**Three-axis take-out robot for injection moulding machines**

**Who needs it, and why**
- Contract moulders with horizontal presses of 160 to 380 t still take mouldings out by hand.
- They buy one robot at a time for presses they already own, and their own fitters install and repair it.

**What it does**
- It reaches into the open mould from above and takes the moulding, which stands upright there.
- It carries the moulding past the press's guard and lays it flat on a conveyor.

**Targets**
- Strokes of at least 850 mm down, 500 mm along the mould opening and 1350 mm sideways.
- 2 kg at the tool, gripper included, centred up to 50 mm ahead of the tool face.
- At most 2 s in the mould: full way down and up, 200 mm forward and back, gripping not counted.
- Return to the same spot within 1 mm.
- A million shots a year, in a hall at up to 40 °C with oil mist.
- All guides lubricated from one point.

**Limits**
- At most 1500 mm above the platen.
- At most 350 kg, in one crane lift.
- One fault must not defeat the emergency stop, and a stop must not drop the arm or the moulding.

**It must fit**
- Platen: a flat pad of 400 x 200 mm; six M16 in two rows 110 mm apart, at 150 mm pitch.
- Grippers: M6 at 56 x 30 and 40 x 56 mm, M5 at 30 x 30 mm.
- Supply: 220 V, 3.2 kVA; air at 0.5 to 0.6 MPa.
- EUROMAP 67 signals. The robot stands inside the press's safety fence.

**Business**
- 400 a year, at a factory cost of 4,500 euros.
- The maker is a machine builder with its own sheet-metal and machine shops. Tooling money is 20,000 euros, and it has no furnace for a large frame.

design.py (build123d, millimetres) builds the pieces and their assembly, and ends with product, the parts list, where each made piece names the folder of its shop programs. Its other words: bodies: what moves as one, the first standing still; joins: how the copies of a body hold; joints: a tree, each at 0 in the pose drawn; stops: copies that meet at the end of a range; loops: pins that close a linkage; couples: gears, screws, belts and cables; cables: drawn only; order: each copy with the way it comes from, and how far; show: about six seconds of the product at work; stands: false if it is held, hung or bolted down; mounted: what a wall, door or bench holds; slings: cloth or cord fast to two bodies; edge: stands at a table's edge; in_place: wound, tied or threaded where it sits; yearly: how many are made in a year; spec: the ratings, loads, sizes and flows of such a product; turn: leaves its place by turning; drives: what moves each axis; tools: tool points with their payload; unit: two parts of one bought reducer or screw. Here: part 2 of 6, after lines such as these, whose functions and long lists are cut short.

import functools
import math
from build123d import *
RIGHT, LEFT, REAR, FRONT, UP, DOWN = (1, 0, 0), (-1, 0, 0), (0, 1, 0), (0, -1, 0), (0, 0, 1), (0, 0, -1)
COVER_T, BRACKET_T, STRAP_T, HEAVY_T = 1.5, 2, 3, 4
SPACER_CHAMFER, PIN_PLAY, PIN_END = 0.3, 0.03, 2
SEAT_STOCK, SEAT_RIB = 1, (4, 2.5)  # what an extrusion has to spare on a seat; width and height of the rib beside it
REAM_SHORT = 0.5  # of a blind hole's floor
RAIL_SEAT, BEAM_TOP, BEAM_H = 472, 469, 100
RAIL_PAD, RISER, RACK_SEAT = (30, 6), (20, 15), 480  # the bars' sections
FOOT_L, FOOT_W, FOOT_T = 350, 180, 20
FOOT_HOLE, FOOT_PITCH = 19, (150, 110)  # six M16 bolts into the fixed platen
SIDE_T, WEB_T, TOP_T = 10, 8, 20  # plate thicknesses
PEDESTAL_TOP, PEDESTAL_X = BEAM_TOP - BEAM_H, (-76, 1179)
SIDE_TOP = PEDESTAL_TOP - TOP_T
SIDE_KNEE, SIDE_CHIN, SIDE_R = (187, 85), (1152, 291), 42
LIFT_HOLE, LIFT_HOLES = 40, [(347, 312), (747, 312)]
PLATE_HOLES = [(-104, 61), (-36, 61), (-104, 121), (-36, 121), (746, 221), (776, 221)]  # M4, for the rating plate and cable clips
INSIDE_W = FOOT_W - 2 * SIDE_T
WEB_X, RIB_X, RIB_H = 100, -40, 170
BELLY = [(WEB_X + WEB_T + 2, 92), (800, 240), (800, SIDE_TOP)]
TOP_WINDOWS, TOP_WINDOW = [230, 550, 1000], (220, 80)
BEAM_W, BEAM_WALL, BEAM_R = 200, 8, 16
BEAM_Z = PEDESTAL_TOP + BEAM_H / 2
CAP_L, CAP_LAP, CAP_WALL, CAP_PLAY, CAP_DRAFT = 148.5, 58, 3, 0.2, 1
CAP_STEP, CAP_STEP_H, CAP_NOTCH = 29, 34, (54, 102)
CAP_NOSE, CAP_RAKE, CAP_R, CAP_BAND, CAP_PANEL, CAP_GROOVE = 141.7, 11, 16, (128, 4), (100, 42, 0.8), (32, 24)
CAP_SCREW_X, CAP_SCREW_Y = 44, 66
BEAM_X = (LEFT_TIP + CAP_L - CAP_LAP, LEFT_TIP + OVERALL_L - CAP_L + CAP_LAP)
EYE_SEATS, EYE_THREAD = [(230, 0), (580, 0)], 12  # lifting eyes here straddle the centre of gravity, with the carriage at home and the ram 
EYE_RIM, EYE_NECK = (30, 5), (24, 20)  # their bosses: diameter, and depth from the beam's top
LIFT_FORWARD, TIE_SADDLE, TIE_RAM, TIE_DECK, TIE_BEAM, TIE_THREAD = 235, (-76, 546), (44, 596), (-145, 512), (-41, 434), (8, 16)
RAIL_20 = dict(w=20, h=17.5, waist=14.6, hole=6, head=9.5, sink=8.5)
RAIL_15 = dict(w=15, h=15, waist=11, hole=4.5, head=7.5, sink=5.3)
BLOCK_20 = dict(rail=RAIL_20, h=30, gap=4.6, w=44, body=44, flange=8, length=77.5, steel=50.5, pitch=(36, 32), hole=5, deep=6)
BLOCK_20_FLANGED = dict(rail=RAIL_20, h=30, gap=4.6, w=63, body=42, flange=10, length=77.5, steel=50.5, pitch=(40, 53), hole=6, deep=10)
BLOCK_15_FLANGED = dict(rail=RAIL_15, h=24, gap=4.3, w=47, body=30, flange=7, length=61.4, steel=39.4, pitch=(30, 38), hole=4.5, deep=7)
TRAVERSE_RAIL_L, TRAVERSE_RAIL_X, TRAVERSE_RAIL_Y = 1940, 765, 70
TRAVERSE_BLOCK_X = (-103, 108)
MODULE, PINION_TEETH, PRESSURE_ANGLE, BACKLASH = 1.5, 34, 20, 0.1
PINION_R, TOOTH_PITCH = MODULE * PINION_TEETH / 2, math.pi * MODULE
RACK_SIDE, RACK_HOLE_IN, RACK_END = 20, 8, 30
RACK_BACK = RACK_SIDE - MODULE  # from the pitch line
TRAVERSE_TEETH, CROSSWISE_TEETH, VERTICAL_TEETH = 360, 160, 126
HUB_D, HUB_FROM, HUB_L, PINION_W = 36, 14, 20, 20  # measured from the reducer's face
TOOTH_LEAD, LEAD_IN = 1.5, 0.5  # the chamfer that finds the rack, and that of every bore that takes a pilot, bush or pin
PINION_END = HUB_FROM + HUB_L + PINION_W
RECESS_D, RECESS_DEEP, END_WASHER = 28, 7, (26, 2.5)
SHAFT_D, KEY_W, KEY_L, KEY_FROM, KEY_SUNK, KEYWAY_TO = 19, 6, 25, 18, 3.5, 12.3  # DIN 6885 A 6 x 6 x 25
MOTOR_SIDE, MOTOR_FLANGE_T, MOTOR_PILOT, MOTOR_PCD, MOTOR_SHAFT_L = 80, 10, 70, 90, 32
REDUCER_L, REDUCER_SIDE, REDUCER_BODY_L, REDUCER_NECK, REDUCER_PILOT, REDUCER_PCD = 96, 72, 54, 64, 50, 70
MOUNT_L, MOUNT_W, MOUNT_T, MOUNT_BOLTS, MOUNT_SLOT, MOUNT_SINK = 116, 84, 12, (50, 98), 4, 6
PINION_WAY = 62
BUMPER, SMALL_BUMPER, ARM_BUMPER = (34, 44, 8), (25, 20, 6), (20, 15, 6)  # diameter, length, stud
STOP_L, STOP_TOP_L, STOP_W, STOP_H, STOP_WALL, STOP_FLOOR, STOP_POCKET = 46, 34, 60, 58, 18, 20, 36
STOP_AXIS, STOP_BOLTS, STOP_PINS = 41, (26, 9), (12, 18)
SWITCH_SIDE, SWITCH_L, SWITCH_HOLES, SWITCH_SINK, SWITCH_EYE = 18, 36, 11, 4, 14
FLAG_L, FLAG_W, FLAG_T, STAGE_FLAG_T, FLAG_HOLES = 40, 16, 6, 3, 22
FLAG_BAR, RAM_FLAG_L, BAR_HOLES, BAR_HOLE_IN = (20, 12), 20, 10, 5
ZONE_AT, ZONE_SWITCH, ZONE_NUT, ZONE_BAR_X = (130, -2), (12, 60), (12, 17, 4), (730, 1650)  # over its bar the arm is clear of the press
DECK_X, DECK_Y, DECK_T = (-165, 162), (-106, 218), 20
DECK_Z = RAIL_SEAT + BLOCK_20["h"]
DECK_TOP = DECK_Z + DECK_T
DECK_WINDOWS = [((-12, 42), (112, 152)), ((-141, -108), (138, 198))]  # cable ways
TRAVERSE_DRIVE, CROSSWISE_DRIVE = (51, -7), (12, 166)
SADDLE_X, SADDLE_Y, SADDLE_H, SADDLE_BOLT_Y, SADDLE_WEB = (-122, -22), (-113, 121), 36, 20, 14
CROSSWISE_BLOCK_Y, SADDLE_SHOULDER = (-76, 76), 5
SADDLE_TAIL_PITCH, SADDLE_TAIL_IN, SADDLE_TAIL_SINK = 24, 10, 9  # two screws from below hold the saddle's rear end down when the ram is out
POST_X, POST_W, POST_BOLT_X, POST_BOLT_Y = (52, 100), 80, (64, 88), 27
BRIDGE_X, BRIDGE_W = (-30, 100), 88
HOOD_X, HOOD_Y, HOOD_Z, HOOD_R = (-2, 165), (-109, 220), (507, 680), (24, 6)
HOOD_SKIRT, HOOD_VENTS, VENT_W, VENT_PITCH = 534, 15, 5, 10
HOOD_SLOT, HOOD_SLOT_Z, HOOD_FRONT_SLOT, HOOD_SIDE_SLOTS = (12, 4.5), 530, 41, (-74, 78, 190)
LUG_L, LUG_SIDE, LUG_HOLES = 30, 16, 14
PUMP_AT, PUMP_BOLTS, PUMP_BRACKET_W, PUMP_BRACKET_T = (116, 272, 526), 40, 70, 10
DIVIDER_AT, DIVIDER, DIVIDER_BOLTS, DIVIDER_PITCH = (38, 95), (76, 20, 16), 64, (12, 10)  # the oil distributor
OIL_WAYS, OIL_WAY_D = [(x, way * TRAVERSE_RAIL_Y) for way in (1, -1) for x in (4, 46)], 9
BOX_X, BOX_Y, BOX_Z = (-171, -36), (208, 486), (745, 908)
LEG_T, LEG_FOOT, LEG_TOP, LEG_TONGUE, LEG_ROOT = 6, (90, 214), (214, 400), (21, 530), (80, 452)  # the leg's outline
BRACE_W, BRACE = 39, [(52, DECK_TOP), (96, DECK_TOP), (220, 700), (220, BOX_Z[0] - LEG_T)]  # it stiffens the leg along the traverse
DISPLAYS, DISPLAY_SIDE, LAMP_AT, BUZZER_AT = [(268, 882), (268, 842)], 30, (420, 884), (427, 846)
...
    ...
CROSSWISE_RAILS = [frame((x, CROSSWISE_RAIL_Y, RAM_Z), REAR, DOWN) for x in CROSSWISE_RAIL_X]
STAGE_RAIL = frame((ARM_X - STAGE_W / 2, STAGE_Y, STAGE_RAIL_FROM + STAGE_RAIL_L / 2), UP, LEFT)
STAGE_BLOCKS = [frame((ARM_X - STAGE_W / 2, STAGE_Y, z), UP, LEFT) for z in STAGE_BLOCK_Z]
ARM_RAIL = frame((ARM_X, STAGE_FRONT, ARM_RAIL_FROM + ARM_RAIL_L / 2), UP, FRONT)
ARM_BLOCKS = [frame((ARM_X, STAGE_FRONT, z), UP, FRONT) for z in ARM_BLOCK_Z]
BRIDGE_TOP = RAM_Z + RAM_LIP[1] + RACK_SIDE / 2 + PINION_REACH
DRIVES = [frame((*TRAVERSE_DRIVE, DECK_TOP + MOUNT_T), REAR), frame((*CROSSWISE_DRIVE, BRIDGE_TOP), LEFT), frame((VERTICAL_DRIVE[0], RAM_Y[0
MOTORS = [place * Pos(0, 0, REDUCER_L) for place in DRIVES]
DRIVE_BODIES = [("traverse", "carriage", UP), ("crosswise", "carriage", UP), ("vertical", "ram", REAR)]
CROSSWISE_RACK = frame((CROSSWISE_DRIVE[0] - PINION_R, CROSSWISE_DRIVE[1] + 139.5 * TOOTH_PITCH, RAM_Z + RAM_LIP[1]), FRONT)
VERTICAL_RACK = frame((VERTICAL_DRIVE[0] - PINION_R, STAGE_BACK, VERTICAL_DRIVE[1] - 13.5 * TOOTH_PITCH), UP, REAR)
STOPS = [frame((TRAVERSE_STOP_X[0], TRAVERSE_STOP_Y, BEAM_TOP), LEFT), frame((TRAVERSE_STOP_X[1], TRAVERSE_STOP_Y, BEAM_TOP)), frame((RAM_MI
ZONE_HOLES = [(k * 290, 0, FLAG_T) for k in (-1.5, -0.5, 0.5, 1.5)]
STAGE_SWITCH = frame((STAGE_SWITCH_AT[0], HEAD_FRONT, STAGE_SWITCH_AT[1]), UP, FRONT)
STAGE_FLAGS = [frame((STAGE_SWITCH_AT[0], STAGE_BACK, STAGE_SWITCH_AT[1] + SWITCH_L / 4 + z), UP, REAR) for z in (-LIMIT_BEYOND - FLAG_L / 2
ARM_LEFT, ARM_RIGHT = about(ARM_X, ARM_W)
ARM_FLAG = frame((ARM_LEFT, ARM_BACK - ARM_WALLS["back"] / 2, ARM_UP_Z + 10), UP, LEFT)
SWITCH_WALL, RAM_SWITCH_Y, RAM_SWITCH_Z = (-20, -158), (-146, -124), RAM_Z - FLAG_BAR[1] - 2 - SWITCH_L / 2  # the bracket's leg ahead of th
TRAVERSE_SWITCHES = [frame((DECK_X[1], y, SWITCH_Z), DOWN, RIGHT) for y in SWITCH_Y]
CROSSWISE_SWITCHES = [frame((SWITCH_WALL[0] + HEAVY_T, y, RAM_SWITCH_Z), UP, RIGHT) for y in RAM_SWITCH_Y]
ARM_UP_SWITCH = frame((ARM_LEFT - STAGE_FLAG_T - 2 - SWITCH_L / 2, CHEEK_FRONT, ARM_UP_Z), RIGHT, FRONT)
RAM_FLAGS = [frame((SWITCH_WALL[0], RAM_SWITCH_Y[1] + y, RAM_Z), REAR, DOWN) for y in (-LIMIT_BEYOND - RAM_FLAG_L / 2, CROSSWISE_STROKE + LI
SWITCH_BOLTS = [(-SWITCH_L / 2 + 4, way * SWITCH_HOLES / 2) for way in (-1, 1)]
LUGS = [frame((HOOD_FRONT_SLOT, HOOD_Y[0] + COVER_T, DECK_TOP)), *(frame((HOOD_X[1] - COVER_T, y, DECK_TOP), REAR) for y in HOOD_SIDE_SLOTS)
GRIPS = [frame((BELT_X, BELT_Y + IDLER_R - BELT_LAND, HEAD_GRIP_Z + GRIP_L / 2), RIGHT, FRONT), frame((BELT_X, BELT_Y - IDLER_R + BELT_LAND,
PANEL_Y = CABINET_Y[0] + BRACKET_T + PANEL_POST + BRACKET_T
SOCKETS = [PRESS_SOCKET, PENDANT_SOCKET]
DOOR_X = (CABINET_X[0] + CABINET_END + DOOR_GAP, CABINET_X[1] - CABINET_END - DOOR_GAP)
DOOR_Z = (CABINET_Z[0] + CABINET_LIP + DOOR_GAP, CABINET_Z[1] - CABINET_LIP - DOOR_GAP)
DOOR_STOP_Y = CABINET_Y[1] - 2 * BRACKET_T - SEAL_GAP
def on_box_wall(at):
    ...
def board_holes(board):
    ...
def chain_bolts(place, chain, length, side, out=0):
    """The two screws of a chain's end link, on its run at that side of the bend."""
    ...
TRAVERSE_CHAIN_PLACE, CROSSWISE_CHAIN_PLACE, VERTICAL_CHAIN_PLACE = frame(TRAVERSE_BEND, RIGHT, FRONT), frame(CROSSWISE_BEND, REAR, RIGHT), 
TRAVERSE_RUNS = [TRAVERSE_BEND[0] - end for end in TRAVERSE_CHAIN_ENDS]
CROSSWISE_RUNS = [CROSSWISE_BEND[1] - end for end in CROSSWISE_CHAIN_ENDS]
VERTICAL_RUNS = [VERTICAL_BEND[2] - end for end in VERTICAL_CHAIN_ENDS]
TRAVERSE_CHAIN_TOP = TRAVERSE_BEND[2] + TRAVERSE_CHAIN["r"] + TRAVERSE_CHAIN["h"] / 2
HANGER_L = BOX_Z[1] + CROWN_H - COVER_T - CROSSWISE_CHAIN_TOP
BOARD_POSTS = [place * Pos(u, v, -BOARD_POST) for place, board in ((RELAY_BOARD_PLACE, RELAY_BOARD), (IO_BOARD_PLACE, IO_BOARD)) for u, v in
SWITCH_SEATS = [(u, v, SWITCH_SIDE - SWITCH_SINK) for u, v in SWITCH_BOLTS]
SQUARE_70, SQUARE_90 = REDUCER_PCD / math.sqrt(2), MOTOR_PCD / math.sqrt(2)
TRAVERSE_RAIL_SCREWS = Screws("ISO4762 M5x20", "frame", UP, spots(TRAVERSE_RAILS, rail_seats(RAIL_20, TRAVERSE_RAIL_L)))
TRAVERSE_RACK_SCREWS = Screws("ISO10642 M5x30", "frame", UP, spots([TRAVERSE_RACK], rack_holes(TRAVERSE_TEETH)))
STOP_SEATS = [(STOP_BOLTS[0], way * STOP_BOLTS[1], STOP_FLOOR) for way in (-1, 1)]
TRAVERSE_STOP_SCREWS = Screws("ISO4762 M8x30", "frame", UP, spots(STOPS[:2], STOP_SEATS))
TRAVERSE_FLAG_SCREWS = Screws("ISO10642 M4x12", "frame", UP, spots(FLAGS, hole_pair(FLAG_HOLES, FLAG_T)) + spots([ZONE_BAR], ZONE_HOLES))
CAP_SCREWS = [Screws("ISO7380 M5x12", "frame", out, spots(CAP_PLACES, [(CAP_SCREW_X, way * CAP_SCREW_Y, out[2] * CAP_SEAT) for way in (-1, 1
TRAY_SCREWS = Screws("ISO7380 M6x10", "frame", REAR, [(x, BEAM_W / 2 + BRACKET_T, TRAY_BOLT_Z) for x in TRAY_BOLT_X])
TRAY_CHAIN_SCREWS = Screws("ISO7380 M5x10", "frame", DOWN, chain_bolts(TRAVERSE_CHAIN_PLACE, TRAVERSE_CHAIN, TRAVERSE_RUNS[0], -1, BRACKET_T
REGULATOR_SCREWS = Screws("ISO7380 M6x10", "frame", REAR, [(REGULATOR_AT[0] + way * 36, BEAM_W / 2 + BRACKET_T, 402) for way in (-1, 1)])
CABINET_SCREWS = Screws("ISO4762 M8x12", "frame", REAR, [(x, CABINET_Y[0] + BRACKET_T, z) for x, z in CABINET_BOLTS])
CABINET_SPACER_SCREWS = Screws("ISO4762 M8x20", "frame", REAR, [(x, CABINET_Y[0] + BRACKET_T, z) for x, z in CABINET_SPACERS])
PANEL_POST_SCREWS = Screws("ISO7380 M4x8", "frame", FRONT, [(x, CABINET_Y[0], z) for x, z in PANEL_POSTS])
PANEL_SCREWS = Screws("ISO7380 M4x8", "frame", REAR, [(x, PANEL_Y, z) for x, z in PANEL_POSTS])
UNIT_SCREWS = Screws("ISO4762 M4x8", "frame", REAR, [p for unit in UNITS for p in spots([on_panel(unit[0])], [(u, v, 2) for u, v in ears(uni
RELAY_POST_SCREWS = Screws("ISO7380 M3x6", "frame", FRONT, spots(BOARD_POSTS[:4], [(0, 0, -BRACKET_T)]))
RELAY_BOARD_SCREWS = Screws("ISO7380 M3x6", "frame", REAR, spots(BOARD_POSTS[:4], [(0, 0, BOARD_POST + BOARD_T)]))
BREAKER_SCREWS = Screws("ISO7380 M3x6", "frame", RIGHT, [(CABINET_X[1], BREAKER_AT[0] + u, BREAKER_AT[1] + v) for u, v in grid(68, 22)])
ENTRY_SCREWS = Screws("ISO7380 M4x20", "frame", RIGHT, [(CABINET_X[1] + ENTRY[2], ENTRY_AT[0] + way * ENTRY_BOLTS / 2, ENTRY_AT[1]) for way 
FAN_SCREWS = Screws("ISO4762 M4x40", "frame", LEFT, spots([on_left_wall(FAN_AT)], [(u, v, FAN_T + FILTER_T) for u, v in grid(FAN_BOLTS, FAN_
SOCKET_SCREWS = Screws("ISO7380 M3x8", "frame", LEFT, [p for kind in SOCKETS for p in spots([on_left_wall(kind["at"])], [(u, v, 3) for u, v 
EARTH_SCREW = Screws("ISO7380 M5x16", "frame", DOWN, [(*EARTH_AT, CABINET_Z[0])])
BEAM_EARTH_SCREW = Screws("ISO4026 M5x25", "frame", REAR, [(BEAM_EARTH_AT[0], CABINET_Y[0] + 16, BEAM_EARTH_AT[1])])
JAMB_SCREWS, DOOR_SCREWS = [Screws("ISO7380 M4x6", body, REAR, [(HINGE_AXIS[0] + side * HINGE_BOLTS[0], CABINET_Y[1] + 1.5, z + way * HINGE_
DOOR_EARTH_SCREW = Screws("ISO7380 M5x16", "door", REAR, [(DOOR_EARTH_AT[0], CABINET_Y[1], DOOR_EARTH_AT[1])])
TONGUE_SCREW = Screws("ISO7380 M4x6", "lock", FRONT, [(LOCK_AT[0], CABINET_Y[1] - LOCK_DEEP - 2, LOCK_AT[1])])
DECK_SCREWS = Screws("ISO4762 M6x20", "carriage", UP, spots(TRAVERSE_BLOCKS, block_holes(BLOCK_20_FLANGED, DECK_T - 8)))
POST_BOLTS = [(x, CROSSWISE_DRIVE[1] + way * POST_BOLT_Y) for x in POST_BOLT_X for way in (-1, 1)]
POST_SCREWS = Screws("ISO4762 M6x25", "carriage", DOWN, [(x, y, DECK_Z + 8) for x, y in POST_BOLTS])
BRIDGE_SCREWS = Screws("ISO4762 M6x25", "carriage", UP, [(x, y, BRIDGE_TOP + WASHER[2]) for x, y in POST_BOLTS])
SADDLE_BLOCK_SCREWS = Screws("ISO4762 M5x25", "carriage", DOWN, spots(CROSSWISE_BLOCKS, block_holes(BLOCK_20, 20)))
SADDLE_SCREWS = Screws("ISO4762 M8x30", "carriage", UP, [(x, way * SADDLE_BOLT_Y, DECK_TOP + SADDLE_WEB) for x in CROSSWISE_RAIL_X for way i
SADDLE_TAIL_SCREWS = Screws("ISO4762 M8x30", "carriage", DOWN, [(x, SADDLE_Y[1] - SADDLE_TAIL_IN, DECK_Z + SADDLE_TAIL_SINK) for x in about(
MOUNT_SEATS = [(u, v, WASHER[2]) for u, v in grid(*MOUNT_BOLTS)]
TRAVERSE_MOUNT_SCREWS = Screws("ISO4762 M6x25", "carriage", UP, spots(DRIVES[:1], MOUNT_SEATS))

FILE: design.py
LUG_SCREWS = Screws("ISO4762 M5x25", "carriage", UP, spots(LUGS, [(LUG_HOLES, LUG_SIDE / 2, LUG_SIDE)]))
HOOD_FRONT_SCREW = Screws("ISO7380 M4x10", "carriage", FRONT, [(HOOD_FRONT_SLOT, HOOD_Y[0], HOOD_SLOT_Z)])
HOOD_SIDE_SCREWS = Screws("ISO7380 M4x10", "carriage", RIGHT, [(HOOD_X[1], y, HOOD_SLOT_Z) for y in HOOD_SIDE_SLOTS])
TRAVERSE_SWITCH_SCREWS = Screws("ISO4762 M3x30", "carriage", RIGHT, spots(TRAVERSE_SWITCHES, [(u, v, SWITCH_SIDE + BRACKET_T) for u, v in SWITCH_BOLTS]))
CROSSWISE_SWITCH_SCREWS = Screws("ISO4762 M3x18", "carriage", RIGHT, spots(CROSSWISE_SWITCHES, SWITCH_SEATS))
SWITCH_BRACKET_SCREWS = Screws("ISO4762 M4x12", "carriage", FRONT, [(SWITCH_WALL[0] - u, DECK_Y[0] - HEAVY_T, DECK_Z + DECK_T / 2) for u in (18, 38)])
PUMP_BRACKET_SCREWS = Screws("ISO4762 M6x20", "carriage", REAR, [(PUMP_AT[0] + way * 22, DECK_Y[1] + PUMP_BRACKET_T, DECK_Z + 8) for way in (-1, 1)])
PUMP_SCREWS = Screws("ISO4762 M6x20", "carriage", DOWN, [(PUMP_AT[0] + way * PUMP_BOLTS / 2, PUMP_AT[1], PUMP_AT[2] - PUMP_BRACKET_T) for way in (-1, 1)])
DIVIDER_SCREWS = Screws("ISO4762 M4x25", "carriage", UP, spots([Pos(*DIVIDER_AT, DECK_TOP)], hole_pair(DIVIDER_BOLTS, DIVIDER[2])))
DECK_CHAIN_SCREWS = Screws("ISO7380 M5x16", "carriage", DOWN, chain_bolts(TRAVERSE_CHAIN_PLACE, TRAVERSE_CHAIN, TRAVERSE_RUNS[1], 1, -TRAVERSE_CHAIN["floor"]))
LEG_SCREWS = Screws("ISO4762 M6x20", "carriage", LEFT, [(DECK_X[0] - LEG_T, middle(LEG_FOOT) + k * 46, DECK_Z + DECK_T / 2) for k in (-1, 0, 1)])
BRACE_SCREWS = Screws("ISO4762 M6x20", "carriage", UP, [(DECK_X[0] + BRACE_W - 10, BRACE[0][0] + v, DECK_TOP + LEG_T) for v in (8, 22)])
MANIFOLD_BOLTS, EJECTOR_BOLTS = grid(MANIFOLD[0] - 20, MANIFOLD[1] - 20), [(0, -25), (0, 25)]
VALVE_SCREWS = Screws("ISO4762 M4x16", "carriage", DOWN, [(at[0] + u, at[1] + v, BOX_Z[0] - LEG_T) for at, bolts in ((MANIFOLD_AT, MANIFOLD_BOLTS), *((e, EJECTOR_BOLTS) for e in EJECTORS)) for u, v in bolts])
IO_POST_SCREWS = Screws("ISO7380 M3x6", "carriage", FRONT, spots(BOARD_POSTS[4:], [(0, 0, -COVER_T)]))
IO_BOARD_SCREWS = Screws("ISO7380 M3x6", "carriage", REAR, spots(BOARD_POSTS[4:], [(0, 0, BOARD_POST + BOARD_T)]))
BUZZER_SCREWS = Screws("ISO7380 M3x8", "carriage", RIGHT, spots([on_box_wall(BUZZER_AT)], [(way * 24, 0, 0) for way in (-1, 1)]))
BOX_LID_SCREWS = [Screws("ISO7380 M3x6", "carriage", out, [(BOX_X[0] + 11, y, z) for z in (BOX_Z[0] + 25, middle(BOX_Z) - 20)]) for out, y in ((FRONT, BOX_Y[0]), (REAR, BOX_Y[1]))]
HANGER_SCREWS = Screws("ISO4762 M5x70", "carriage", UP, chain_bolts(CROSSWISE_CHAIN_PLACE, CROSSWISE_CHAIN, CROSSWISE_RUNS[1], 1, HANGER_L + COVER_T))
# Drives
REDUCER_SEATS = [(u, v, MOUNT_SINK - MOUNT_T) for u, v in grid(SQUARE_70, SQUARE_70)]
REDUCER_SCREWS = [Screws("ISO4762 M5x16", body, tuple(-v for v in out), spots([place], REDUCER_SEATS)) for place, (_, body, out) in zip(DRIVES, DRIVE_BODIES)]
MOTOR_SCREWS = [Screws("ISO4762 M6x20", body, out, spots([place], [(u, v, MOTOR_FLANGE_T) for u, v in grid(SQUARE_90, SQUARE_90)])) for place, (_, body, out) in zip(MOTORS, DRIVE_BODIES)]
PINION_SCREWS = [Screws("ISO7380 M6x16", f"{axis} pinion", tuple(-v for v in out), spots([place], [(0, 0, RECESS_DEEP - PINION_END - END_WASHER[1])])) for place, (axis, _, out) in zip(DRIVES, DRIVE_BODIES)]
# Ram and head
# The left rail is tightened against its shoulder; the right one as the ram is first run through its blocks. So too the front traverse blocks, under the plate.
CROSSWISE_RAIL_SCREWS = Screws("ISO4762 M5x20", "ram", DOWN, spots(CROSSWISE_RAILS, rail_seats(RAIL_20, CROSSWISE_RAIL_L)))
CROSSWISE_RACK_SCREWS = Screws("ISO10642 M5x30", "ram", UP, spots([CROSSWISE_RACK], rack_holes(CROSSWISE_TEETH)))
REAR_STOP_SCREWS = Screws("ISO4762 M8x35", "ram", DOWN, spots(STOPS[2:], STOP_SEATS))
RAM_PORTS = [(RAM_MID + u, RAM_Z + RAM_H / 2 + v) for u, v in grid(size(RAM_X) - RAM_BOSS, RAM_H - RAM_BOSS)]
RAM_END_SCREWS = Screws("ISO7380 M5x12", "ram", REAR, [(x, RAM_Y[1] + STRAP_T, z) for x, z in RAM_PORTS])
HEAD_SCREWS = Screws("ISO4762 M8x25", "ram", FRONT, [(x, HEAD_FRONT + 10, z) for x, z in RAM_PORTS])
TROUGH_SCREWS = Screws("ISO7380 M4x8", "ram", UP, [(TROUGH_X[1] - 11, y, RAM_TOP + BRACKET_T) for y in (TROUGH_Y[0] + 100, middle(TROUGH_Y), TROUGH_Y[1] - 30)])
TROUGH_CHAIN_SCREWS = Screws("ISO7380 M5x16", "ram", UP, chain_bolts(CROSSWISE_CHAIN_PLACE, CROSSWISE_CHAIN, CROSSWISE_RUNS[0], -1, -CROSSWISE_CHAIN["floor"]))
RAM_FLAG_SCREWS = Screws("ISO10642 M4x20", "ram", DOWN, spots(RAM_FLAGS, hole_pair(BAR_HOLES, FLAG_BAR[1])))
VERTICAL_MOUNT_SCREWS = Screws("ISO4762 M6x25", "ram", REAR, spots(DRIVES[2:], MOUNT_SEATS))
CHEEK_SCREWS = Screws("ISO4762 M8x20", "ram", LEFT, [(HEAD_X[0] - CHEEK_T + 9, HEAD_FRONT + HEAD_T / 2, z) for z in CHEEK_BOLT_Z])
STAGE_BLOCK_SCREWS = Screws("ISO4762 M5x20", "ram", LEFT, spots(STAGE_BLOCKS, block_holes(BLOCK_20, CHEEK_T)))
ANCHOR_SCREWS = Screws("ISO4762 M6x40", "ram", FRONT, [(BELT_X, HEAD_FRONT - 26, HEAD_GRIP_Z + GRIP_L / 2 + way * 11) for way in (-1, 1)])
GRIP_SEATS = [(u, v, GRIP_T) for u, v in grid(*GRIP_BOLTS)]
HEAD_GRIP_SCREWS = Screws("ISO4762 M4x18", "ram", FRONT, spots(GRIPS[:1], GRIP_SEATS))
ARM_UP_SCREWS = Screws("ISO4762 M3x20", "ram", FRONT, spots([ARM_UP_SWITCH], SWITCH_SEATS))
STAGE_SWITCH_SCREWS = Screws("ISO4762 M3x20", "ram", FRONT, spots([STAGE_SWITCH], SWITCH_SEATS))
HEAD_COVER_SCREWS = Screws("ISO7380 M4x10", "ram", UP, [(x, HEAD_FRONT + HEAD_T / 2, HEAD_Z[1] + COVER_T) for x in (-100, -26)])
CHAIN_POST_SCREWS = Screws("ISO7380 M5x12", "ram", LEFT, [(HEAD_X[0] - CHEEK_T - BRACKET_T, HEAD_FRONT - 7, z) for z in (CHAIN_POST_Z[0] + 22, CHAIN_POST_Z[1] - 22)])
POST_CHAIN_SCREWS = Screws("ISO7380 M5x8", "ram", REAR, chain_bolts(VERTICAL_CHAIN_PLACE, VERTICAL_CHAIN, VERTICAL_RUNS[0], -1, BRACKET_T))
# Middle stage
STAGE_RAIL_SCREWS = Screws("ISO4762 M5x20", "stage", LEFT, spots([STAGE_RAIL], rail_seats(RAIL_20, STAGE_RAIL_L)))
ARM_RAIL_SCREWS = Screws("ISO4762 M4x20", "stage", FRONT, spots([ARM_RAIL], rail_seats(RAIL_15, ARM_RAIL_L)))
VERTICAL_RACK_SCREWS = Screws("ISO10642 M5x30", "stage", REAR, spots([VERTICAL_RACK], rack_holes(VERTICAL_TEETH)))
STAGE_FLAG_SCREWS = Screws("ISO10642 M4x12", "stage", REAR, spots(STAGE_FLAGS, hole_pair(FLAG_HOLES, STAGE_FLAG_T)))
END_SINK, STAGE_ENDS_OUT = 6.5, ((DOWN, STAGE_ENDS[0]), (UP, STAGE_ENDS[1]))
STAGE_END_SCREWS = [Screws("ISO4762 M6x20", "stage", out, [(ARM_X + u, STAGE_Y + v, z - out[2] * END_SINK) for u, v in grid(STAGE_W - 16, STAGE_D - 16)]) for out, z in STAGE_ENDS_OUT]
# The upper fork is drawn up by its screws to tension the belt, and locked by two set screws that push against it.
FORK_SCREWS = [Screws(standard, "stage", out, [(BELT_X + way * FORK_BOLTS / 2, BELT_Y, z - out[2] * END_SINK) for way in (-1, 1)]) for standard, (out, z) in zip(("ISO4762 M6x16", "ISO4762 M6x20"), STAGE_ENDS_OUT)]
FORK_LOCK_SCREWS = Screws("ISO4026 M5x16", "stage", UP, [(BELT_X, BELT_Y + way * FORK_LOCKS / 2, STAGE_ENDS[1]) for way in (-1, 1)])
END_LEVELS = (STAGE_ENDS[0] + END_T / 2, STAGE_ENDS[1] - END_T / 2)
ARM_COVER_SCREWS = [Screws("ISO7380 M4x8", "stage", FRONT, [(x, ARM_COVER_Y[0], z) for x in ARM_COVER_SCREW_X for z in END_LEVELS]), Screws("ISO7380 M4x8", "stage", RIGHT, [(ARM_COVER_X[1], y, z) for y in ARM_COVER_SCREW_Y for z in END_LEVELS])]
# Inner arm and wrist
ARM_BLOCK_SCREWS = Screws("ISO4762 M4x14", "arm", REAR, spots(ARM_BLOCKS, block_holes(BLOCK_15_FLANGED, -BLOCK_15_FLANGED["flange"])))
ARM_FLAG_SCREWS = Screws("ISO10642 M3x10", "arm", LEFT, spots([ARM_FLAG], hole_pair(FLAG_HOLES, STAGE_FLAG_T)))
ARM_SIDE_Y = ARM_Y - 2
BELT_BRACKET_SCREWS = Screws("ISO7380 M5x12", "arm", RIGHT, [(ARM_RIGHT + BELT_BRACKET_T[0], ARM_SIDE_Y, z) for z in (BELT_BRACKET_Z[0] + 7, middle(BELT_BRACKET_Z), BELT_BRACKET_Z[1] - 7)])
ARM_GRIP_SCREWS = Screws("ISO4762 M4x18", "arm", REAR, spots(GRIPS[1:], GRIP_SEATS))
TOP_BRACKET_SCREWS = Screws("ISO7380 M5x10", "arm", RIGHT, [(ARM_RIGHT + HEAVY_T, ARM_SIDE_Y, z) for z in (1245, 1268)])
STANDOFF_SCREWS = Screws("ISO7380 M5x12", "arm", FRONT, chain_bolts(VERTICAL_CHAIN_PLACE, VERTICAL_CHAIN, VERTICAL_RUNS[1], 1, CHAIN_STANDOFF + HEAVY_T))
PLUG_SET = Screws("ISO7380 M4x12", "arm", FRONT, [(ARM_X + way * PLUG_SCREWS[0] / 2, ARM_FRONT, z) for way in (-1, 1) for z in PLUG_SCREWS[1]])
FLANGE_SCREWS = Screws("ISO4762 M5x25", "arm", DOWN, [(ARM_X + u, ARM_Y + v, CYLINDER_TOP) for u, v in grid(*FLANGE_BOLTS)])
CYLINDER_SCREWS = Screws("ISO4762 M5x100", "arm", UP, [(ARM_X + u, ARM_Y + v, CYLINDER_TOP + 8) for u, v in grid(CYLINDER_BOLTS, CYLINDER_BOLTS)])
REED_SCREWS = Screws("ISO4026 M2.5x4", "arm", REAR, [(ARM_X + REED_AT[0], ARM_Y + REED_AT[1] + 2.18, z + REED_SCREW_AT) for z in REED_Z])
PORT_BLOCK_SCREWS = Screws("ISO7380 M3x20", "arm", LEFT, [(PORT_BLOCK_AT[0] - PORT_BLOCK[0], ARM_Y + (TOOL_PORTS[1][0] + TOOL_PORTS[2][0]) / 2, PORT_BLOCK_AT[2] + way * 10) for way in (-1, 1)])
PORT_X, PORT_Z = PORT_BLOCK_AT[0] - PORT_BLOCK[0] / 2, about(PORT_BLOCK_AT[2], PORT_BLOCK[2])
FITTING_PLACES = {tube: [place for z, way in zip(PORT_Z, (DOWN, UP)) for place in facing([(PORT_X, ARM_Y + y, z) for y, d in TOOL_PORTS if d == tube], way)] for tube in FITTINGS}
# The tool plate's back lands on the heads of these bolts, upright and face down; each is set to the mould and locked by its nut.
UPRIGHT_STOP = Screws("ISO4017 M5x12", "arm", FRONT, [(ARM_X, PIVOT_Y - SWING_FRONT + HEXAGON_HEADS[5][1], UPRIGHT_STOP_Z)])
FLAT_STOP = Screws("ISO4017 M5x30", "arm", DOWN, [(ARM_X + FLAT_STOP_AT[0], ARM_Y + FLAT_STOP_AT[1], PIVOT_Z - SWING_FRONT + HEXAGON_HEADS[5][1])])

STOP_NUTS = [frame((ARM_X, ARM_Y - HOUSING_SIDE / 2, UPRIGHT_STOP_Z), RIGHT, FRONT), frame((*FLAT_STOP.seats[0][:2], CHEEK_HEEL), REAR, DOWN)]
TOOL_PLATE_SCREWS = Screws("ISO10642 M6x16", "tool", FRONT, [(ARM_X, TOOL_FACE + 0.58, TOOL_Z + way * TOOL_SCREWS / 2) for way in (-1, 1)])
SLOT_SCREWS = [TRAVERSE_MOUNT_SCREWS, BRIDGE_SCREWS, VERTICAL_MOUNT_SCREWS]
# Clinch nuts
UNIT_NUTS, BREAKER_NUTS = ClinchNuts(UNIT_SCREWS, "Back plate", 2 + BRACKET_T), ClinchNuts(BREAKER_SCREWS, "Breaker strap", BRACKET_T + COVER_T)
FAN_NUTS, SOCKET_NUTS = ClinchNuts(FAN_SCREWS, "Cabinet left end", FILTER_T + FAN_T + BRACKET_T), ClinchNuts(SOCKET_SCREWS, "Cabinet left end", 3 + BRACKET_T)
ENTRY_NUTS, JAMB_NUTS = ClinchNuts(ENTRY_SCREWS, "Cabinet right end", ENTRY[2] + BRACKET_T), ClinchNuts(JAMB_SCREWS, "Cabinet right end", 1.5 + BRACKET_T)
DOOR_NUTS, BOX_LID_NUTS = ClinchNuts(DOOR_SCREWS, "Cabinet door", 1.5 + BRACKET_T), [ClinchNuts(row, "Valve box lid", 2 * COVER_T) for row in BOX_LID_SCREWS]
# Dowels: they set the axes square to each other, and take the bumpers' blows
STOP_PIN_SPOTS = [(STOP_PINS[0], way * STOP_PINS[1], 0) for way in (-1, 1)]
TRAVERSE_STOP_DOWELS = Dowels("ISO2338 8x20", "frame", ["Stop block-1", "Stop block-2"], UP, spots(STOPS[:2], STOP_PIN_SPOTS), 12)
REAR_STOP_DOWELS = Dowels("ISO2338 8x20", "ram", ["Stop block-3"], DOWN, spots(STOPS[2:], STOP_PIN_SPOTS), 12)
BLOCK_DOWELS = Dowels("ISO2338 8x20", "carriage", ["Carriage plate-1"], UP, [(x, TRAVERSE_RAIL_Y + BLOCK_20_FLANGED["w"] / 2 + 4, DECK_Z) for x in TRAVERSE_BLOCK_X], 12)  # the rear blocks lie against these
SADDLE_DOWELS = Dowels("ISO2338 10x30", "carriage", ["Saddle-1"], UP, [(RAM_MID, y, DECK_TOP) for y in CROSSWISE_BLOCK_Y], 17)
HEAD_DOWELS = Dowels("ISO2338 6x20", "ram", ["Head plate-1"], FRONT, [(RAM_MID + way * 20, RAM_Y[0], RAM_Z + RAM_FLOOR / 2) for way in (-1, 1)], 11)
CHEEK_DOWELS = Dowels("ISO2338 6x20", "ram", ["Head plate-1"], RIGHT, [(HEAD_X[0], HEAD_FRONT + HEAD_T / 2, middle(CHEEK_BOLT_Z[k:])) for k in (0, 1)], 12)
FLANGE_DOWELS = Dowels("ISO2338 4x16", "arm", ["Wrist adapter-1"], UP, [(ARM_X, ARM_Y + way * FLANGE_PINS / 2, ARM_Z[0] - ADAPTER[2]) for way in (-1, 1)], 8)


# ---------------------------------------------------------------- pedestal and traverse beam

def make_foot_plate():
    with BuildPart() as foot:
        Box(FOOT_L, FOOT_W, FOOT_T, align=LOW)
        with GridLocations(*FOOT_PITCH, 3, 2):
            Hole(FOOT_HOLE / 2)
    return foot.part


def pedestal_side(y, cabinet):
    with BuildPart() as side:
        with BuildSketch(along_y(y)):
            profile([(-FOOT_L / 2, FOOT_T), (FOOT_L / 2, FOOT_T), (*SIDE_KNEE, SIDE_R), (*SIDE_CHIN, SIDE_R), (PEDESTAL_X[1], SIDE_TOP), (PEDESTAL_X[0], SIDE_TOP)])
            with Locations(*LIFT_HOLES):
                Circle(LIFT_HOLE / 2, mode=CUT)
        extrude(amount=SIDE_T)
        bore([(x, y, z) for x, z in PLATE_HOLES], FRONT, 4, SIDE_T)
        if cabinet:
            CABINET_SPACER_SCREWS.thread(through=30)
    return side.part


@piece(0, -FOOT_W / 2, FOOT_T)
def make_pedestal_front():
    return pedestal_side(-INSIDE_W / 2, False)


@piece(0, INSIDE_W / 2, FOOT_T)
def make_pedestal_rear():
    return pedestal_side(FOOT_W / 2, True)


@piece(WEB_X, 0, FOOT_T)
def make_pedestal_web():
    with BuildPart() as web:
        block((WEB_X, WEB_X + WEB_T), about(0, INSIDE_W), (FOOT_T, SIDE_TOP))
    return web.part


@piece(RIB_X, 0, SIDE_TOP)
def make_pedestal_rib():
    with BuildPart() as rib:
        block((RIB_X, RIB_X + WEB_T), about(0, INSIDE_W), (SIDE_TOP - RIB_H, SIDE_TOP))
    return rib.part


@piece(BELLY[0][0], 0, BELLY[0][1])
def make_pedestal_belly():
    with BuildPart() as belly:
        with BuildSketch(Plane.XZ):
            folded(BELLY, WEB_T, 12)
        extrude(amount=INSIDE_W / 2, both=True)
    return belly.part


@piece(0, 0, SIDE_TOP)
def make_pedestal_top():
    with BuildPart() as top:
        with BuildSketch(along_z(SIDE_TOP)):
            with Locations((middle(PEDESTAL_X), 0)):
                Rectangle(size(PEDESTAL_X), FOOT_W)
            with Locations(*[(x, 0) for x in TOP_WINDOWS]):
                RectangleRounded(*TOP_WINDOW, 20, mode=CUT)
        extrude(amount=TOP_T)
    return top.part


@piece(0, 0, BEAM_Z)
def make_traverse_beam():
    with BuildPart() as beam:
        with BuildSketch(along_x(BEAM_X[0])):
            with Locations((0, BEAM_Z)):
                RectangleRounded(BEAM_W, BEAM_H, BEAM_R)
                RectangleRounded(BEAM_W - 2 * BEAM_WALL, BEAM_H - 2 * BEAM_WALL, BEAM_R - BEAM_WALL, mode=CUT)
        extrude(amount=size(BEAM_X))
        for row in (TRAVERSE_RAIL_SCREWS, TRAVERSE_RACK_SCREWS, TRAVERSE_STOP_SCREWS, TRAVERSE_FLAG_SCREWS, *CAP_SCREWS, TRAY_SCREWS, REGULATOR_SCREWS, CABINET_SCREWS, BEAM_EARTH_SCREW):
            row.thread(through=BEAM_H / 2)
        TRAVERSE_STOP_DOWELS.slide(through=BEAM_WALL)
        for d, deep in (EYE_RIM, (EYE_NECK[0], BEAM_WALL)):
            bore([(x, y, BEAM_TOP) for x, y in EYE_SEATS], DOWN, d + 0.2, deep)
        bore([(TIE_BEAM[0], -BEAM_W / 2, TIE_BEAM[1])], REAR, TIE_THREAD[0], BEAM_WALL)
    return beam.part


@functools.cache
def make_eye_boss():
    """Its rim lies on a ledge in the beam's wall, flush with the top; the chamfer takes the weld."""
    (rim, deep), (neck, length) = EYE_RIM, EYE_NECK
    with BuildPart() as eye:
        boss([(0, 0, 0)], DOWN, rim, deep)
        chamfer(eye.faces().sort_by(Axis.Z)[-1].edges(), 3)
        boss([(0, 0, -deep)], DOWN, neck, length - deep)
        bore([(0, 0, 0)], DOWN, EYE_THREAD, length)
    return eye.part


def seat_bar(x, y, thick, seat_y, level, holes):
    """A flat bar on the beam, milled down to the seat on z = 0; what is left beside the seat is its shoulder."""
    low = BEAM_TOP - level
    with BuildPart() as bar:
        block(x, y, (low, low + thick))
        block(x, seat_y, (0, thick), CUT)
        bore([(u, v, 0) for u, v, _ in holes], DOWN, 5, -low)
    return bar.part


@functools.cache
def make_rail_pad():
    return seat_bar(about(0, TRAVERSE_RAIL_L), about(0, RAIL_PAD[0]), RAIL_PAD[1], (-RAIL_PAD[0] / 2, RAIL_20["w"] / 2), RAIL_SEAT, rail_seats(RAIL_20, TRAVERSE_RAIL_L))


def make_rack_riser():
    back, front = -RACK_BACK - SEAT_RIB[0], RISER[0] - RACK_BACK - SEAT_RIB[0]
    return seat_bar((0, round(TRAVERSE_TEETH * TOOTH_PITCH)), (back, front), RISER[1], (-RACK_BACK, front), RACK_SEAT, rack_holes(TRAVERSE_TEETH))


def cap_body(inset):
    """The end cap's outside, or with inset the room within: a drafted sleeve with a raked, rounded nose whose middle is set back."""
    slope = math.tan(math.radians(CAP_DRAFT))
    grow = CAP_PLAY + CAP_WALL - inset
    top, r, (band, back) = BEAM_H / 2 + grow, CAP_R - inset, CAP_BAND
    nose = lambda z, behind=0: CAP_NOSE - inset - behind + z * math.tan(math.radians(CAP_RAKE))
    with BuildPart(mode=Mode.PRIVATE) as hollow:
        with BuildSketch():
            start, half = nose(-top) - 2 * CAP_R, band / 2 + inset
            profile([(start, 7 - half), (CAP_L + 10, -half - 4), (CAP_L + 10, half + 4), (start, half - 7)])
        extrude(amount=BEAM_H, both=True)
        with BuildSketch(Plane.XZ):
            profile([(0, -top), (nose(-top, back), -top, r + 2), (nose(top, back), top, r + 2), (0, top)])
        extrude(amount=BEAM_W, both=True, mode=CUT)
    with BuildPart() as body:
        with BuildSketch(Plane.YZ):
            RectangleRounded(BEAM_W + 2 * (grow + CAP_LAP * slope), BEAM_H + 2 * (grow + CAP_LAP * slope), BEAM_R + grow + CAP_LAP * slope)
        extrude(amount=CAP_L + 10, taper=CAP_DRAFT)
        with BuildSketch(Plane.XZ):
            profile([(nose(BEAM_H), BEAM_H), (nose(-BEAM_H), -BEAM_H), (2 * CAP_L, -BEAM_H), (2 * CAP_L, BEAM_H)])
        extrude(amount=BEAM_W, both=True, mode=CUT)
        fillet(body.faces().sort_by(Axis.X)[-1].edges(), r)
        add(hollow.part, mode=CUT)
        if not inset:  # the name plate's recess, with three grooves above it and three below
            with BuildSketch(Plane((nose(0, back + CAP_PANEL[2]), 0, 0), REAR, (1, 0, -math.tan(math.radians(CAP_RAKE))))) as sunk:
                RectangleRounded(*CAP_PANEL[:2], 5)
                with GridLocations(CAP_GROOVE[0], CAP_PANEL[1] + CAP_GROOVE[1] + 10, 3, 2):
                    Rectangle(1.5, CAP_GROOVE[1])
            extrude(sunk.sketch, amount=CAP_PANEL[2] + 0.5, taper=-30, mode=CUT)
    return body.part


def cap_reliefs():
    """What is cut from the cap's mouth: the step along its top, and the notch for the stop block."""
    top = BEAM_H / 2 + 10
    with BuildPart() as reliefs:
        with BuildSketch(Plane.XZ):
            profile([(0, top - 10 - CAP_STEP_H), (CAP_STEP - 8, top - CAP_STEP_H - 1), (CAP_STEP + 3, top), (0, top)])
        extrude(amount=BEAM_W / 2 + 10, both=True)
        with BuildSketch(along_z(BEAM_H / 2 - 5)):
            profile([(0, -CAP_NOTCH[1] / 2 - 3), (CAP_NOTCH[0], -CAP_NOTCH[1] / 2 - 1), (CAP_NOTCH[0], CAP_NOTCH[1] / 2 + 1), (0, CAP_NOTCH[1] / 2 + 3)])
        extrude(amount=15)
    return reliefs.part


@functools.cache
def make_end_cap():
    outside, room, reliefs = cap_body(0), cap_body(CAP_WALL), cap_reliefs()
    with BuildPart() as cap:
        add(outside)
        add(room, mode=CUT)
        add(reliefs, mode=CUT)
        bore([(CAP_SCREW_X, way * CAP_SCREW_Y, -BEAM_H) for way in (-1, 1)], UP, THREADS[5][1], 2 * BEAM_H)
    return cap.part


def rack(teeth):
    """Along x, with its pitch line on y = 0 and its teeth toward +y."""
    flank = math.tan(math.radians(PRESSURE_ANGLE))
    tip, root = TOOTH_PITCH / 4 + MODULE * flank, TOOTH_PITCH / 4 - 1.25 * MODULE * flank
    gaps = [((k + 0.5) * TOOTH_PITCH + u, v) for k in range(teeth) for u, v in ((-tip, MODULE), (-root, -1.25 * MODULE), (root, -1.25 * MODULE), (tip, MODULE))]
    with BuildPart() as bar:
        with BuildSketch():
            profile([(0, -RACK_BACK), (0, MODULE), *gaps, (teeth * TOOTH_PITCH, MODULE), (teeth * TOOTH_PITCH, -RACK_BACK)])
        extrude(amount=RACK_SIDE)
        with Locations(*rack_holes(teeth)):
            CounterSinkHole(THREADS[5][1] / 2, FLAT_HEADS[5][0] / 2, RACK_SIDE, 90)
    return bar.part


def make_traverse_rack():
    return rack(TRAVERSE_TEETH)


def make_crosswise_rack():
    return rack(CROSSWISE_TEETH)


def make_vertical_rack():
    return rack(VERTICAL_TEETH)


@functools.cache
def make_stop_block():
    with BuildPart() as stop:
        with BuildSketch(Plane.XZ):
            profile([(0, 0), (STOP_L, 0), (STOP_TOP_L, STOP_H), (0, STOP_H)])
        extrude(amount=STOP_W / 2, both=True)
        with BuildSketch(along_z(STOP_FLOOR)):
            profile([(STOP_WALL, -STOP_POCKET / 2, 6), (STOP_L, -STOP_POCKET / 2), (STOP_L, STOP_POCKET / 2), (STOP_WALL, STOP_POCKET / 2, 6)])
        extrude(amount=STOP_H, mode=CUT)
        bore(STOP_SEATS, DOWN, THREADS[8][1], STOP_FLOOR)
        bore([(0, 0, STOP_AXIS)], RIGHT, BUMPER[2], STOP_WALL)
        bore(STOP_PIN_SPOTS, UP, REAR_STOP_DOWELS.tight, REAR_STOP_DOWELS.deep + REAM_SHORT)
    return stop.part


def flag_holes(points, d=4):
    with Locations(*points):
        CounterSinkHole(THREADS[d][1] / 2, FLAT_HEADS[d][0] / 2, counter_sink_angle=90)


def plate_flag(t):
    with BuildPart() as flag:
        with BuildSketch():
            RectangleRounded(FLAG_L, FLAG_W, 2)
        extrude(amount=t)
        flag_holes(hole_pair(FLAG_HOLES, t))
    return flag.part


@functools.cache
def make_switch_flag():
    return plate_flag(FLAG_T)


@functools.cache
def make_stage_flag():
    return plate_flag(STAGE_FLAG_T)


def make_zone_bar():
    with BuildPart() as bar:
        Box(size(ZONE_BAR_X), FLAG_W, FLAG_T, align=LOW)
        flag_holes(ZONE_HOLES)
    return bar.part


@piece(TRAY_X[0], BEAM_W / 2, TRAY_Z[0])
def make_chain_tray():
    with BuildPart() as sheet:
        with BuildSketch(along_x(TRAY_X[0])):
            folded([(BEAM_W / 2, TRAY_Z[1]), (BEAM_W / 2, TRAY_Z[0]), (TRAY_REAR, TRAY_Z[0]), (TRAY_REAR, TRAY_Z[0] + TRAY_LIP)], BRACKET_T)
        extrude(amount=size(TRAY_X))
        block(TRAY_WINDOW[0], about(BEAM_W / 2, 10), TRAY_WINDOW[1], CUT)
        TRAY_SCREWS.clearance()
        TRAY_CHAIN_SCREWS.clearance()
    return sheet.part


# ---------------------------------------------------------------- control cabinet

@piece(CABINET_X[0] + CABINET_END, CABINET_Y[0], CABINET_Z[0])
def make_cabinet_shell():
    (front, rear), (low, high) = CABINET_Y, CABINET_Z
    with BuildPart() as shell:
        with BuildSketch(along_x(CABINET_X[0] + CABINET_END)):
            folded([(rear, high - CABINET_LIP), (rear, high), (front, high), (front, low), (rear, low), (rear, low + CABINET_LIP)], BRACKET_T)
        extrude(amount=size(CABINET_X) - 2 * CABINET_END)
        with BuildSketch(along_z(low)):  # the fan's air leaves through the floor
            with Locations((600, middle(CABINET_Y))):
                with GridLocations(12, 0, 10, 1):
                    SlotOverall(90, 5, rotation=90)
        extrude(amount=BRACKET_T, mode=CUT)
        for row in (CABINET_SCREWS, CABINET_SPACER_SCREWS, PANEL_POST_SCREWS, EARTH_SCREW, BEAM_EARTH_SCREW):
            row.clearance()
    return shell.part


def cabinet_end(x, inward):
    tray(Plane((x, middle(CABINET_Y), middle(CABINET_Z)), REAR, inward), size(CABINET_Y), size(CABINET_Z), CABINET_END, BRACKET_T)


@piece(CABINET_X[1], CABINET_Y[0], CABINET_Z[0])
def make_cabinet_right_end():
    wall = about(CABINET_X[1], 3 * BRACKET_T)
    with BuildPart() as end:
        cabinet_end(CABINET_X[1], LEFT)
        block(wall, about(BREAKER_AT[0], BREAKER[0] + 1), about(BREAKER_AT[1], BREAKER_NOSE[0] + 1), CUT)
        bore([(CABINET_X[1], BREAKER_AT[0] + u, BREAKER_AT[1] + v) for u, v in grid(18, 80)], LEFT, 8, BRACKET_T)  # to the breaker's terminal screws
        bore([(CABINET_X[1], *at) for at in CLIP_HOLES], LEFT, CLIP_HOLE_D, BRACKET_T)
        block(wall, about(ENTRY_AT[0], ENTRY_WAY[0]), about(ENTRY_AT[1], ENTRY_WAY[1]), CUT)
        BREAKER_SCREWS.clearance()
        ENTRY_NUTS.holes()
        JAMB_NUTS.holes()
    return end.part

@piece(CABINET_X[0], CABINET_Y[0], CABINET_Z[0])
def make_cabinet_left_end():
    with BuildPart() as end:
        cabinet_end(CABINET_X[0], RIGHT)
        with BuildSketch(along_x(CABINET_X[0])):
            for places, d in (([FAN_AT], FAN_SIDE - 4), (GLANDS, 20.4), ([SMALL_GLAND_AT], 12.3), ([STOP_BUTTON_AT, RESET_AT], 22.4), *(([kind["at"]], kind["shell"] - 2) for kind in SOCKETS)):
                with Locations(*places):
                    Circle(d / 2)
        extrude(amount=BRACKET_T, mode=CUT)
        FAN_NUTS.holes()
        SOCKET_NUTS.holes()
    return end.part


@piece(DOOR_X[0], CABINET_Y[1], DOOR_Z[0])
def make_cabinet_door():
    rear = CABINET_Y[1]
    with BuildPart() as door:
        with BuildSketch(along_x(DOOR_X[0])):
            folded([(rear - DOOR_FLANGE, DOOR_Z[0]), (rear, DOOR_Z[0]), (rear, DOOR_Z[1]), (rear - DOOR_FLANGE, DOOR_Z[1])], BRACKET_T)
        extrude(amount=size(DOOR_X))
        bore([(LOCK_AT[0], rear, LOCK_AT[1])], FRONT, 19.2, BRACKET_T)
        DOOR_NUTS.holes()
        DOOR_EARTH_SCREW.clearance()
    return door.part


@piece(DOOR_X[0], CABINET_Y[1], middle(DOOR_Z))
def make_door_stop():
    with BuildPart() as stop:
        block((CABINET_X[0] + BRACKET_T, DOOR_X[0] + DOOR_STOP_LAP), (DOOR_STOP_Y, DOOR_STOP_Y + BRACKET_T), about(middle(DOOR_Z), size(DOOR_Z) - 30))
    return stop.part


@piece(PANEL_X[0], PANEL_Y, PANEL_Z[0])
def make_back_plate():
    with BuildPart() as plate:
        with BuildSketch(along_y(PANEL_Y)):
            with Locations((middle(PANEL_X), middle(PANEL_Z))):
                RectangleRounded(size(PANEL_X), size(PANEL_Z), 4)
        extrude(amount=BRACKET_T)
        PANEL_SCREWS.clearance()
        RELAY_POST_SCREWS.clearance()
        UNIT_NUTS.holes()
    return plate.part


@piece(CABINET_X[1], *BREAKER_AT)
def make_breaker_strap():
    wall, y = CABINET_X[1] - BRACKET_T, BREAKER_AT[0]
    back, half = wall - BREAKER[2], BREAKER[0] / 2 + 3
    with BuildPart() as strap:
        with BuildSketch(along_z(BREAKER_AT[1] - 17)):
            folded([(wall, y - 42), (wall, y - half), (back, y - half), (back, y + half), (wall, y + half), (wall, y + 42)], COVER_T)
        extrude(amount=34)
        BREAKER_NUTS.holes()
    return strap.part


def spacer(outside, bore_d, length):
    with BuildPart() as sleeve:
        Cylinder(outside / 2, length, align=LOW)
        chamfer(sleeve.edges().filter_by(GeomType.CIRCLE), SPACER_CHAMFER)
        Hole(bore_d / 2)
    return sleeve.part


@functools.cache
def make_cabinet_spacer():
    return spacer(20, THREADS[8][1], CABINET_Y[0] - FOOT_W / 2)


def board(outline):
    with BuildPart() as blank:
        with BuildSketch():
            RectangleRounded(*outline, BOARD_R)
            with Locations(*board_holes(outline)):
                Circle(1.6, mode=CUT)
        extrude(amount=BOARD_T)
    return blank.part


def make_relay_board():
    return board(RELAY_BOARD)


def make_valve_board():
    return board(IO_BOARD)


# ---------------------------------------------------------------- carriage

@piece(0, 0, DECK_Z)
def make_carriage_plate():
    with BuildPart() as deck:
        with BuildSketch(along_z(DECK_Z)):
            with Locations((middle(DECK_X), middle(DECK_Y))):
                RectangleRounded(size(DECK_X), size(DECK_Y), 3)
            with Locations(TRAVERSE_DRIVE):
                Circle(PINION_WAY / 2, mode=CUT)
            with Locations(*OIL_WAYS):
                Circle(OIL_WAY_D / 2, mode=CUT)
            with Locations(ZONE_AT):
                Circle(ZONE_SWITCH[0] / 2 + 0.25, mode=CUT)
            for x, y in DECK_WINDOWS:
                with Locations((middle(x), middle(y))):
                    RectangleRounded(size(x), size(y), 8, mode=CUT)
        extrude(amount=DECK_T)
        with BuildSketch(along_z(DECK_Z)):  # the chain's end link lies in this pocket
            with Locations((TRAVERSE_CHAIN_ENDS[1] + 44, TRAVERSE_BEND[1])):
                RectangleRounded(100, TRAVERSE_CHAIN["w"] + 4, 8)
        extrude(amount=TRAVERSE_CHAIN_TOP - DECK_Z, mode=CUT)
        DECK_SCREWS.counterbore(8)
        POST_SCREWS.counterbore(8)
        SADDLE_TAIL_SCREWS.counterbore(SADDLE_TAIL_SINK)
        BLOCK_DOWELS.press()
        tapped([(TIE_DECK[0], DECK_Y[0], TIE_DECK[1])], REAR, *TIE_THREAD)
        SADDLE_DOWELS.slide()
        for row in (DECK_CHAIN_SCREWS, SADDLE_SCREWS, TRAVERSE_MOUNT_SCREWS, LUG_SCREWS, BRACE_SCREWS):
            row.thread(through=40)
        for row in (LEG_SCREWS, PUMP_BRACKET_SCREWS, SWITCH_BRACKET_SCREWS, TRAVERSE_SWITCH_SCREWS, DIVIDER_SCREWS):
            row.thread()
    return deck.part


@piece(RAM_MID, 0, DECK_TOP)
def make_saddle():
    top = DECK_TOP + SADDLE_H + SADDLE_SHOULDER
    with BuildPart() as saddle:
        block(SADDLE_X, SADDLE_Y, (DECK_TOP, top))
        block(about(RAM_MID, size(CROSSWISE_RAIL_X) + BLOCK_20["w"]), SADDLE_Y, (DECK_TOP + SADDLE_H, top), CUT)
        block(SADDLE_X, about(0, 2 * SADDLE_BOLT_Y + 26), (DECK_TOP + SADDLE_WEB, top), CUT)
        SADDLE_BLOCK_SCREWS.counterbore(SADDLE_H)
        SADDLE_SCREWS.clearance()
        SADDLE_TAIL_SCREWS.thread()
        tapped([(SADDLE_X[0], *TIE_SADDLE)], RIGHT, *TIE_THREAD)
        SADDLE_DOWELS.press()
    return saddle.part


@piece(middle(POST_X), CROSSWISE_DRIVE[1], DECK_TOP)
def make_drive_post():
    with BuildPart() as post:
        block(POST_X, about(CROSSWISE_DRIVE[1], POST_W), (DECK_TOP, BRIDGE_TOP - MOUNT_T))
        POST_SCREWS.thread()
        BRIDGE_SCREWS.thread()
    return post.part


def reducer_seat():
    """Pilot bore and four sunk screws, in a mount that lies under z = 0."""
    bore([(0, 0, 0)], DOWN, REDUCER_PILOT, MOUNT_T)
    lead_in([(0, 0, 0)], DOWN, REDUCER_PILOT)
    bore(REDUCER_SEATS, UP, THREADS[5][1], MOUNT_T)
    bore(REDUCER_SEATS, DOWN, THREADS[5][2], MOUNT_SINK)


@functools.cache
def make_drive_mount():
    with BuildPart() as mount:
        with BuildSketch():
            RectangleRounded(MOUNT_W, MOUNT_L, 5)
            with Locations(*grid(*MOUNT_BOLTS)):  # slots set the backlash
                SlotCenterToCenter(MOUNT_SLOT, THREADS[6][1], mode=CUT)
        extrude(amount=-MOUNT_T)
        reducer_seat()
    return mount.part


def make_drive_bridge():
    with BuildPart() as bridge:
        with BuildSketch():
            with Locations((CROSSWISE_DRIVE[0] - middle(BRIDGE_X), 0)):
                RectangleRounded(size(BRIDGE_X), BRIDGE_W, 5)
            with Locations(*[(CROSSWISE_DRIVE[0] - x, CROSSWISE_DRIVE[1] - y) for x, y in POST_BOLTS]):
                SlotCenterToCenter(MOUNT_SLOT, THREADS[6][1], mode=CUT)
        extrude(amount=-MOUNT_T)
        reducer_seat()
    return bridge.part


def gear_outline():
    """Involute teeth, one of them on +x."""
    base, tip, root = PINION_R * math.cos(math.radians(PRESSURE_ANGLE)), PINION_R + MODULE, PINION_R - 1.25 * MODULE
    involute = lambda r: math.tan(math.acos(base / r)) - math.acos(base / r)
    half = lambda r: (TOOTH_PITCH / 2 - BACKLASH) / (2 * PINION_R) + involute(PINION_R) - involute(max(r, base))
    polar = lambda r, a: Vector(r * math.cos(a), r * math.sin(a))
    step, edges = 2 * math.pi / PINION_TEETH, []
    for k in range(PINION_TEETH):
        rising, falling = [[polar(r, k * step + side * half(r)) for r in (root, PINION_R, tip)] for side in (-1, 1)]
        edges += [Edge.make_three_point_arc(*rising), Edge.make_three_point_arc(rising[2], polar(tip, k * step), falling[2]), Edge.make_three_point_arc(*falling[::-1])]
        edges.append(Edge.make_three_point_arc(falling[0], polar(root, (k + 0.5) * step), polar(root, (k + 1) * step - half(root))))
    add(Face(Wire(edges)))


@functools.cache
def make_pinion():
    with BuildPart() as pinion:
        with BuildSketch(along_z(-PINION_END)):
            gear_outline()
        extrude(amount=PINION_W)
        with BuildSketch(Plane.XZ):
            start = PINION_R + MODULE - TOOTH_LEAD
            profile([(start, -PINION_END), (start + 2 * TOOTH_LEAD, -PINION_END), (start + 2 * TOOTH_LEAD, 2 * TOOTH_LEAD - PINION_END)])
        revolve(axis=Axis.Z, mode=CUT)
        with BuildSketch(Plane.XZ):
            profile([(0, -HUB_FROM), (HUB_D / 2 - 0.5, -HUB_FROM), (HUB_D / 2, -HUB_FROM - 0.5), (HUB_D / 2, -HUB_FROM - HUB_L), (0, -HUB_FROM - HUB_L)])
        revolve(axis=Axis.Z)
        with Locations((0, 0, -HUB_FROM)):
            CounterSinkHole(SHAFT_D / 2, SHAFT_D / 2 + 0.5, PINION_END, 90)
        bore([(0, 0, -PINION_END)], UP, RECESS_D, RECESS_DEEP)
        block((0, KEYWAY_TO), about(0, KEY_W), (-PINION_END, 0), CUT)
    return pinion.part


@functools.cache
def make_pinion_washer():
    with BuildPart() as washer:
        Cylinder(END_WASHER[0] / 2, END_WASHER[1], align=HIGH)
        Hole(THREADS[6][1] / 2)
    return washer.part


@piece(HOOD_X[0], HOOD_Y[0], HOOD_Z[0])
def make_carriage_hood():
    (front, rear), (low, top) = HOOD_Y, HOOD_Z
    roof = about(top, 4 * COVER_T)
    with BuildPart() as hood:
        with BuildSketch(along_x(HOOD_X[0])):
            folded([(rear, HOOD_SKIRT), (rear, top, HOOD_R[1] - COVER_T), (front, top, HOOD_R[0] - COVER_T), (front, low)], COVER_T)
        extrude(amount=size(HOOD_X) - COVER_T)
        with Locations((middle(HOOD_X) - 1, front + HOOD_R[0] / 2, top - HOOD_R[0] / 2)):
            with GridLocations(VENT_PITCH, 0, HOOD_VENTS, 1):
                Box(VENT_W, HOOD_R[0] + 2, HOOD_R[0] + 2, mode=CUT)
        block((HOOD_X[0], TRAVERSE_DRIVE[0] + MOTOR_SIDE / 2 + 3), (TRAVERSE_DRIVE[1] - MOTOR_SIDE / 2 - 3, TRAVERSE_DRIVE[1] + MOTOR_SIDE), roof, CUT)
        block((HOOD_X[0], CROSSWISE_DRIVE[0] + REDUCER_SIDE / 2 + 3), about(CROSSWISE_DRIVE[1], REDUCER_SIDE + 6), roof, CUT)
        with BuildSketch(along_y(front + COVER_T)):
            with Locations((HOOD_FRONT_SLOT, HOOD_SLOT_Z)):
                SlotOverall(*HOOD_SLOT)
        extrude(amount=COVER_T, mode=CUT)
    return hood.part
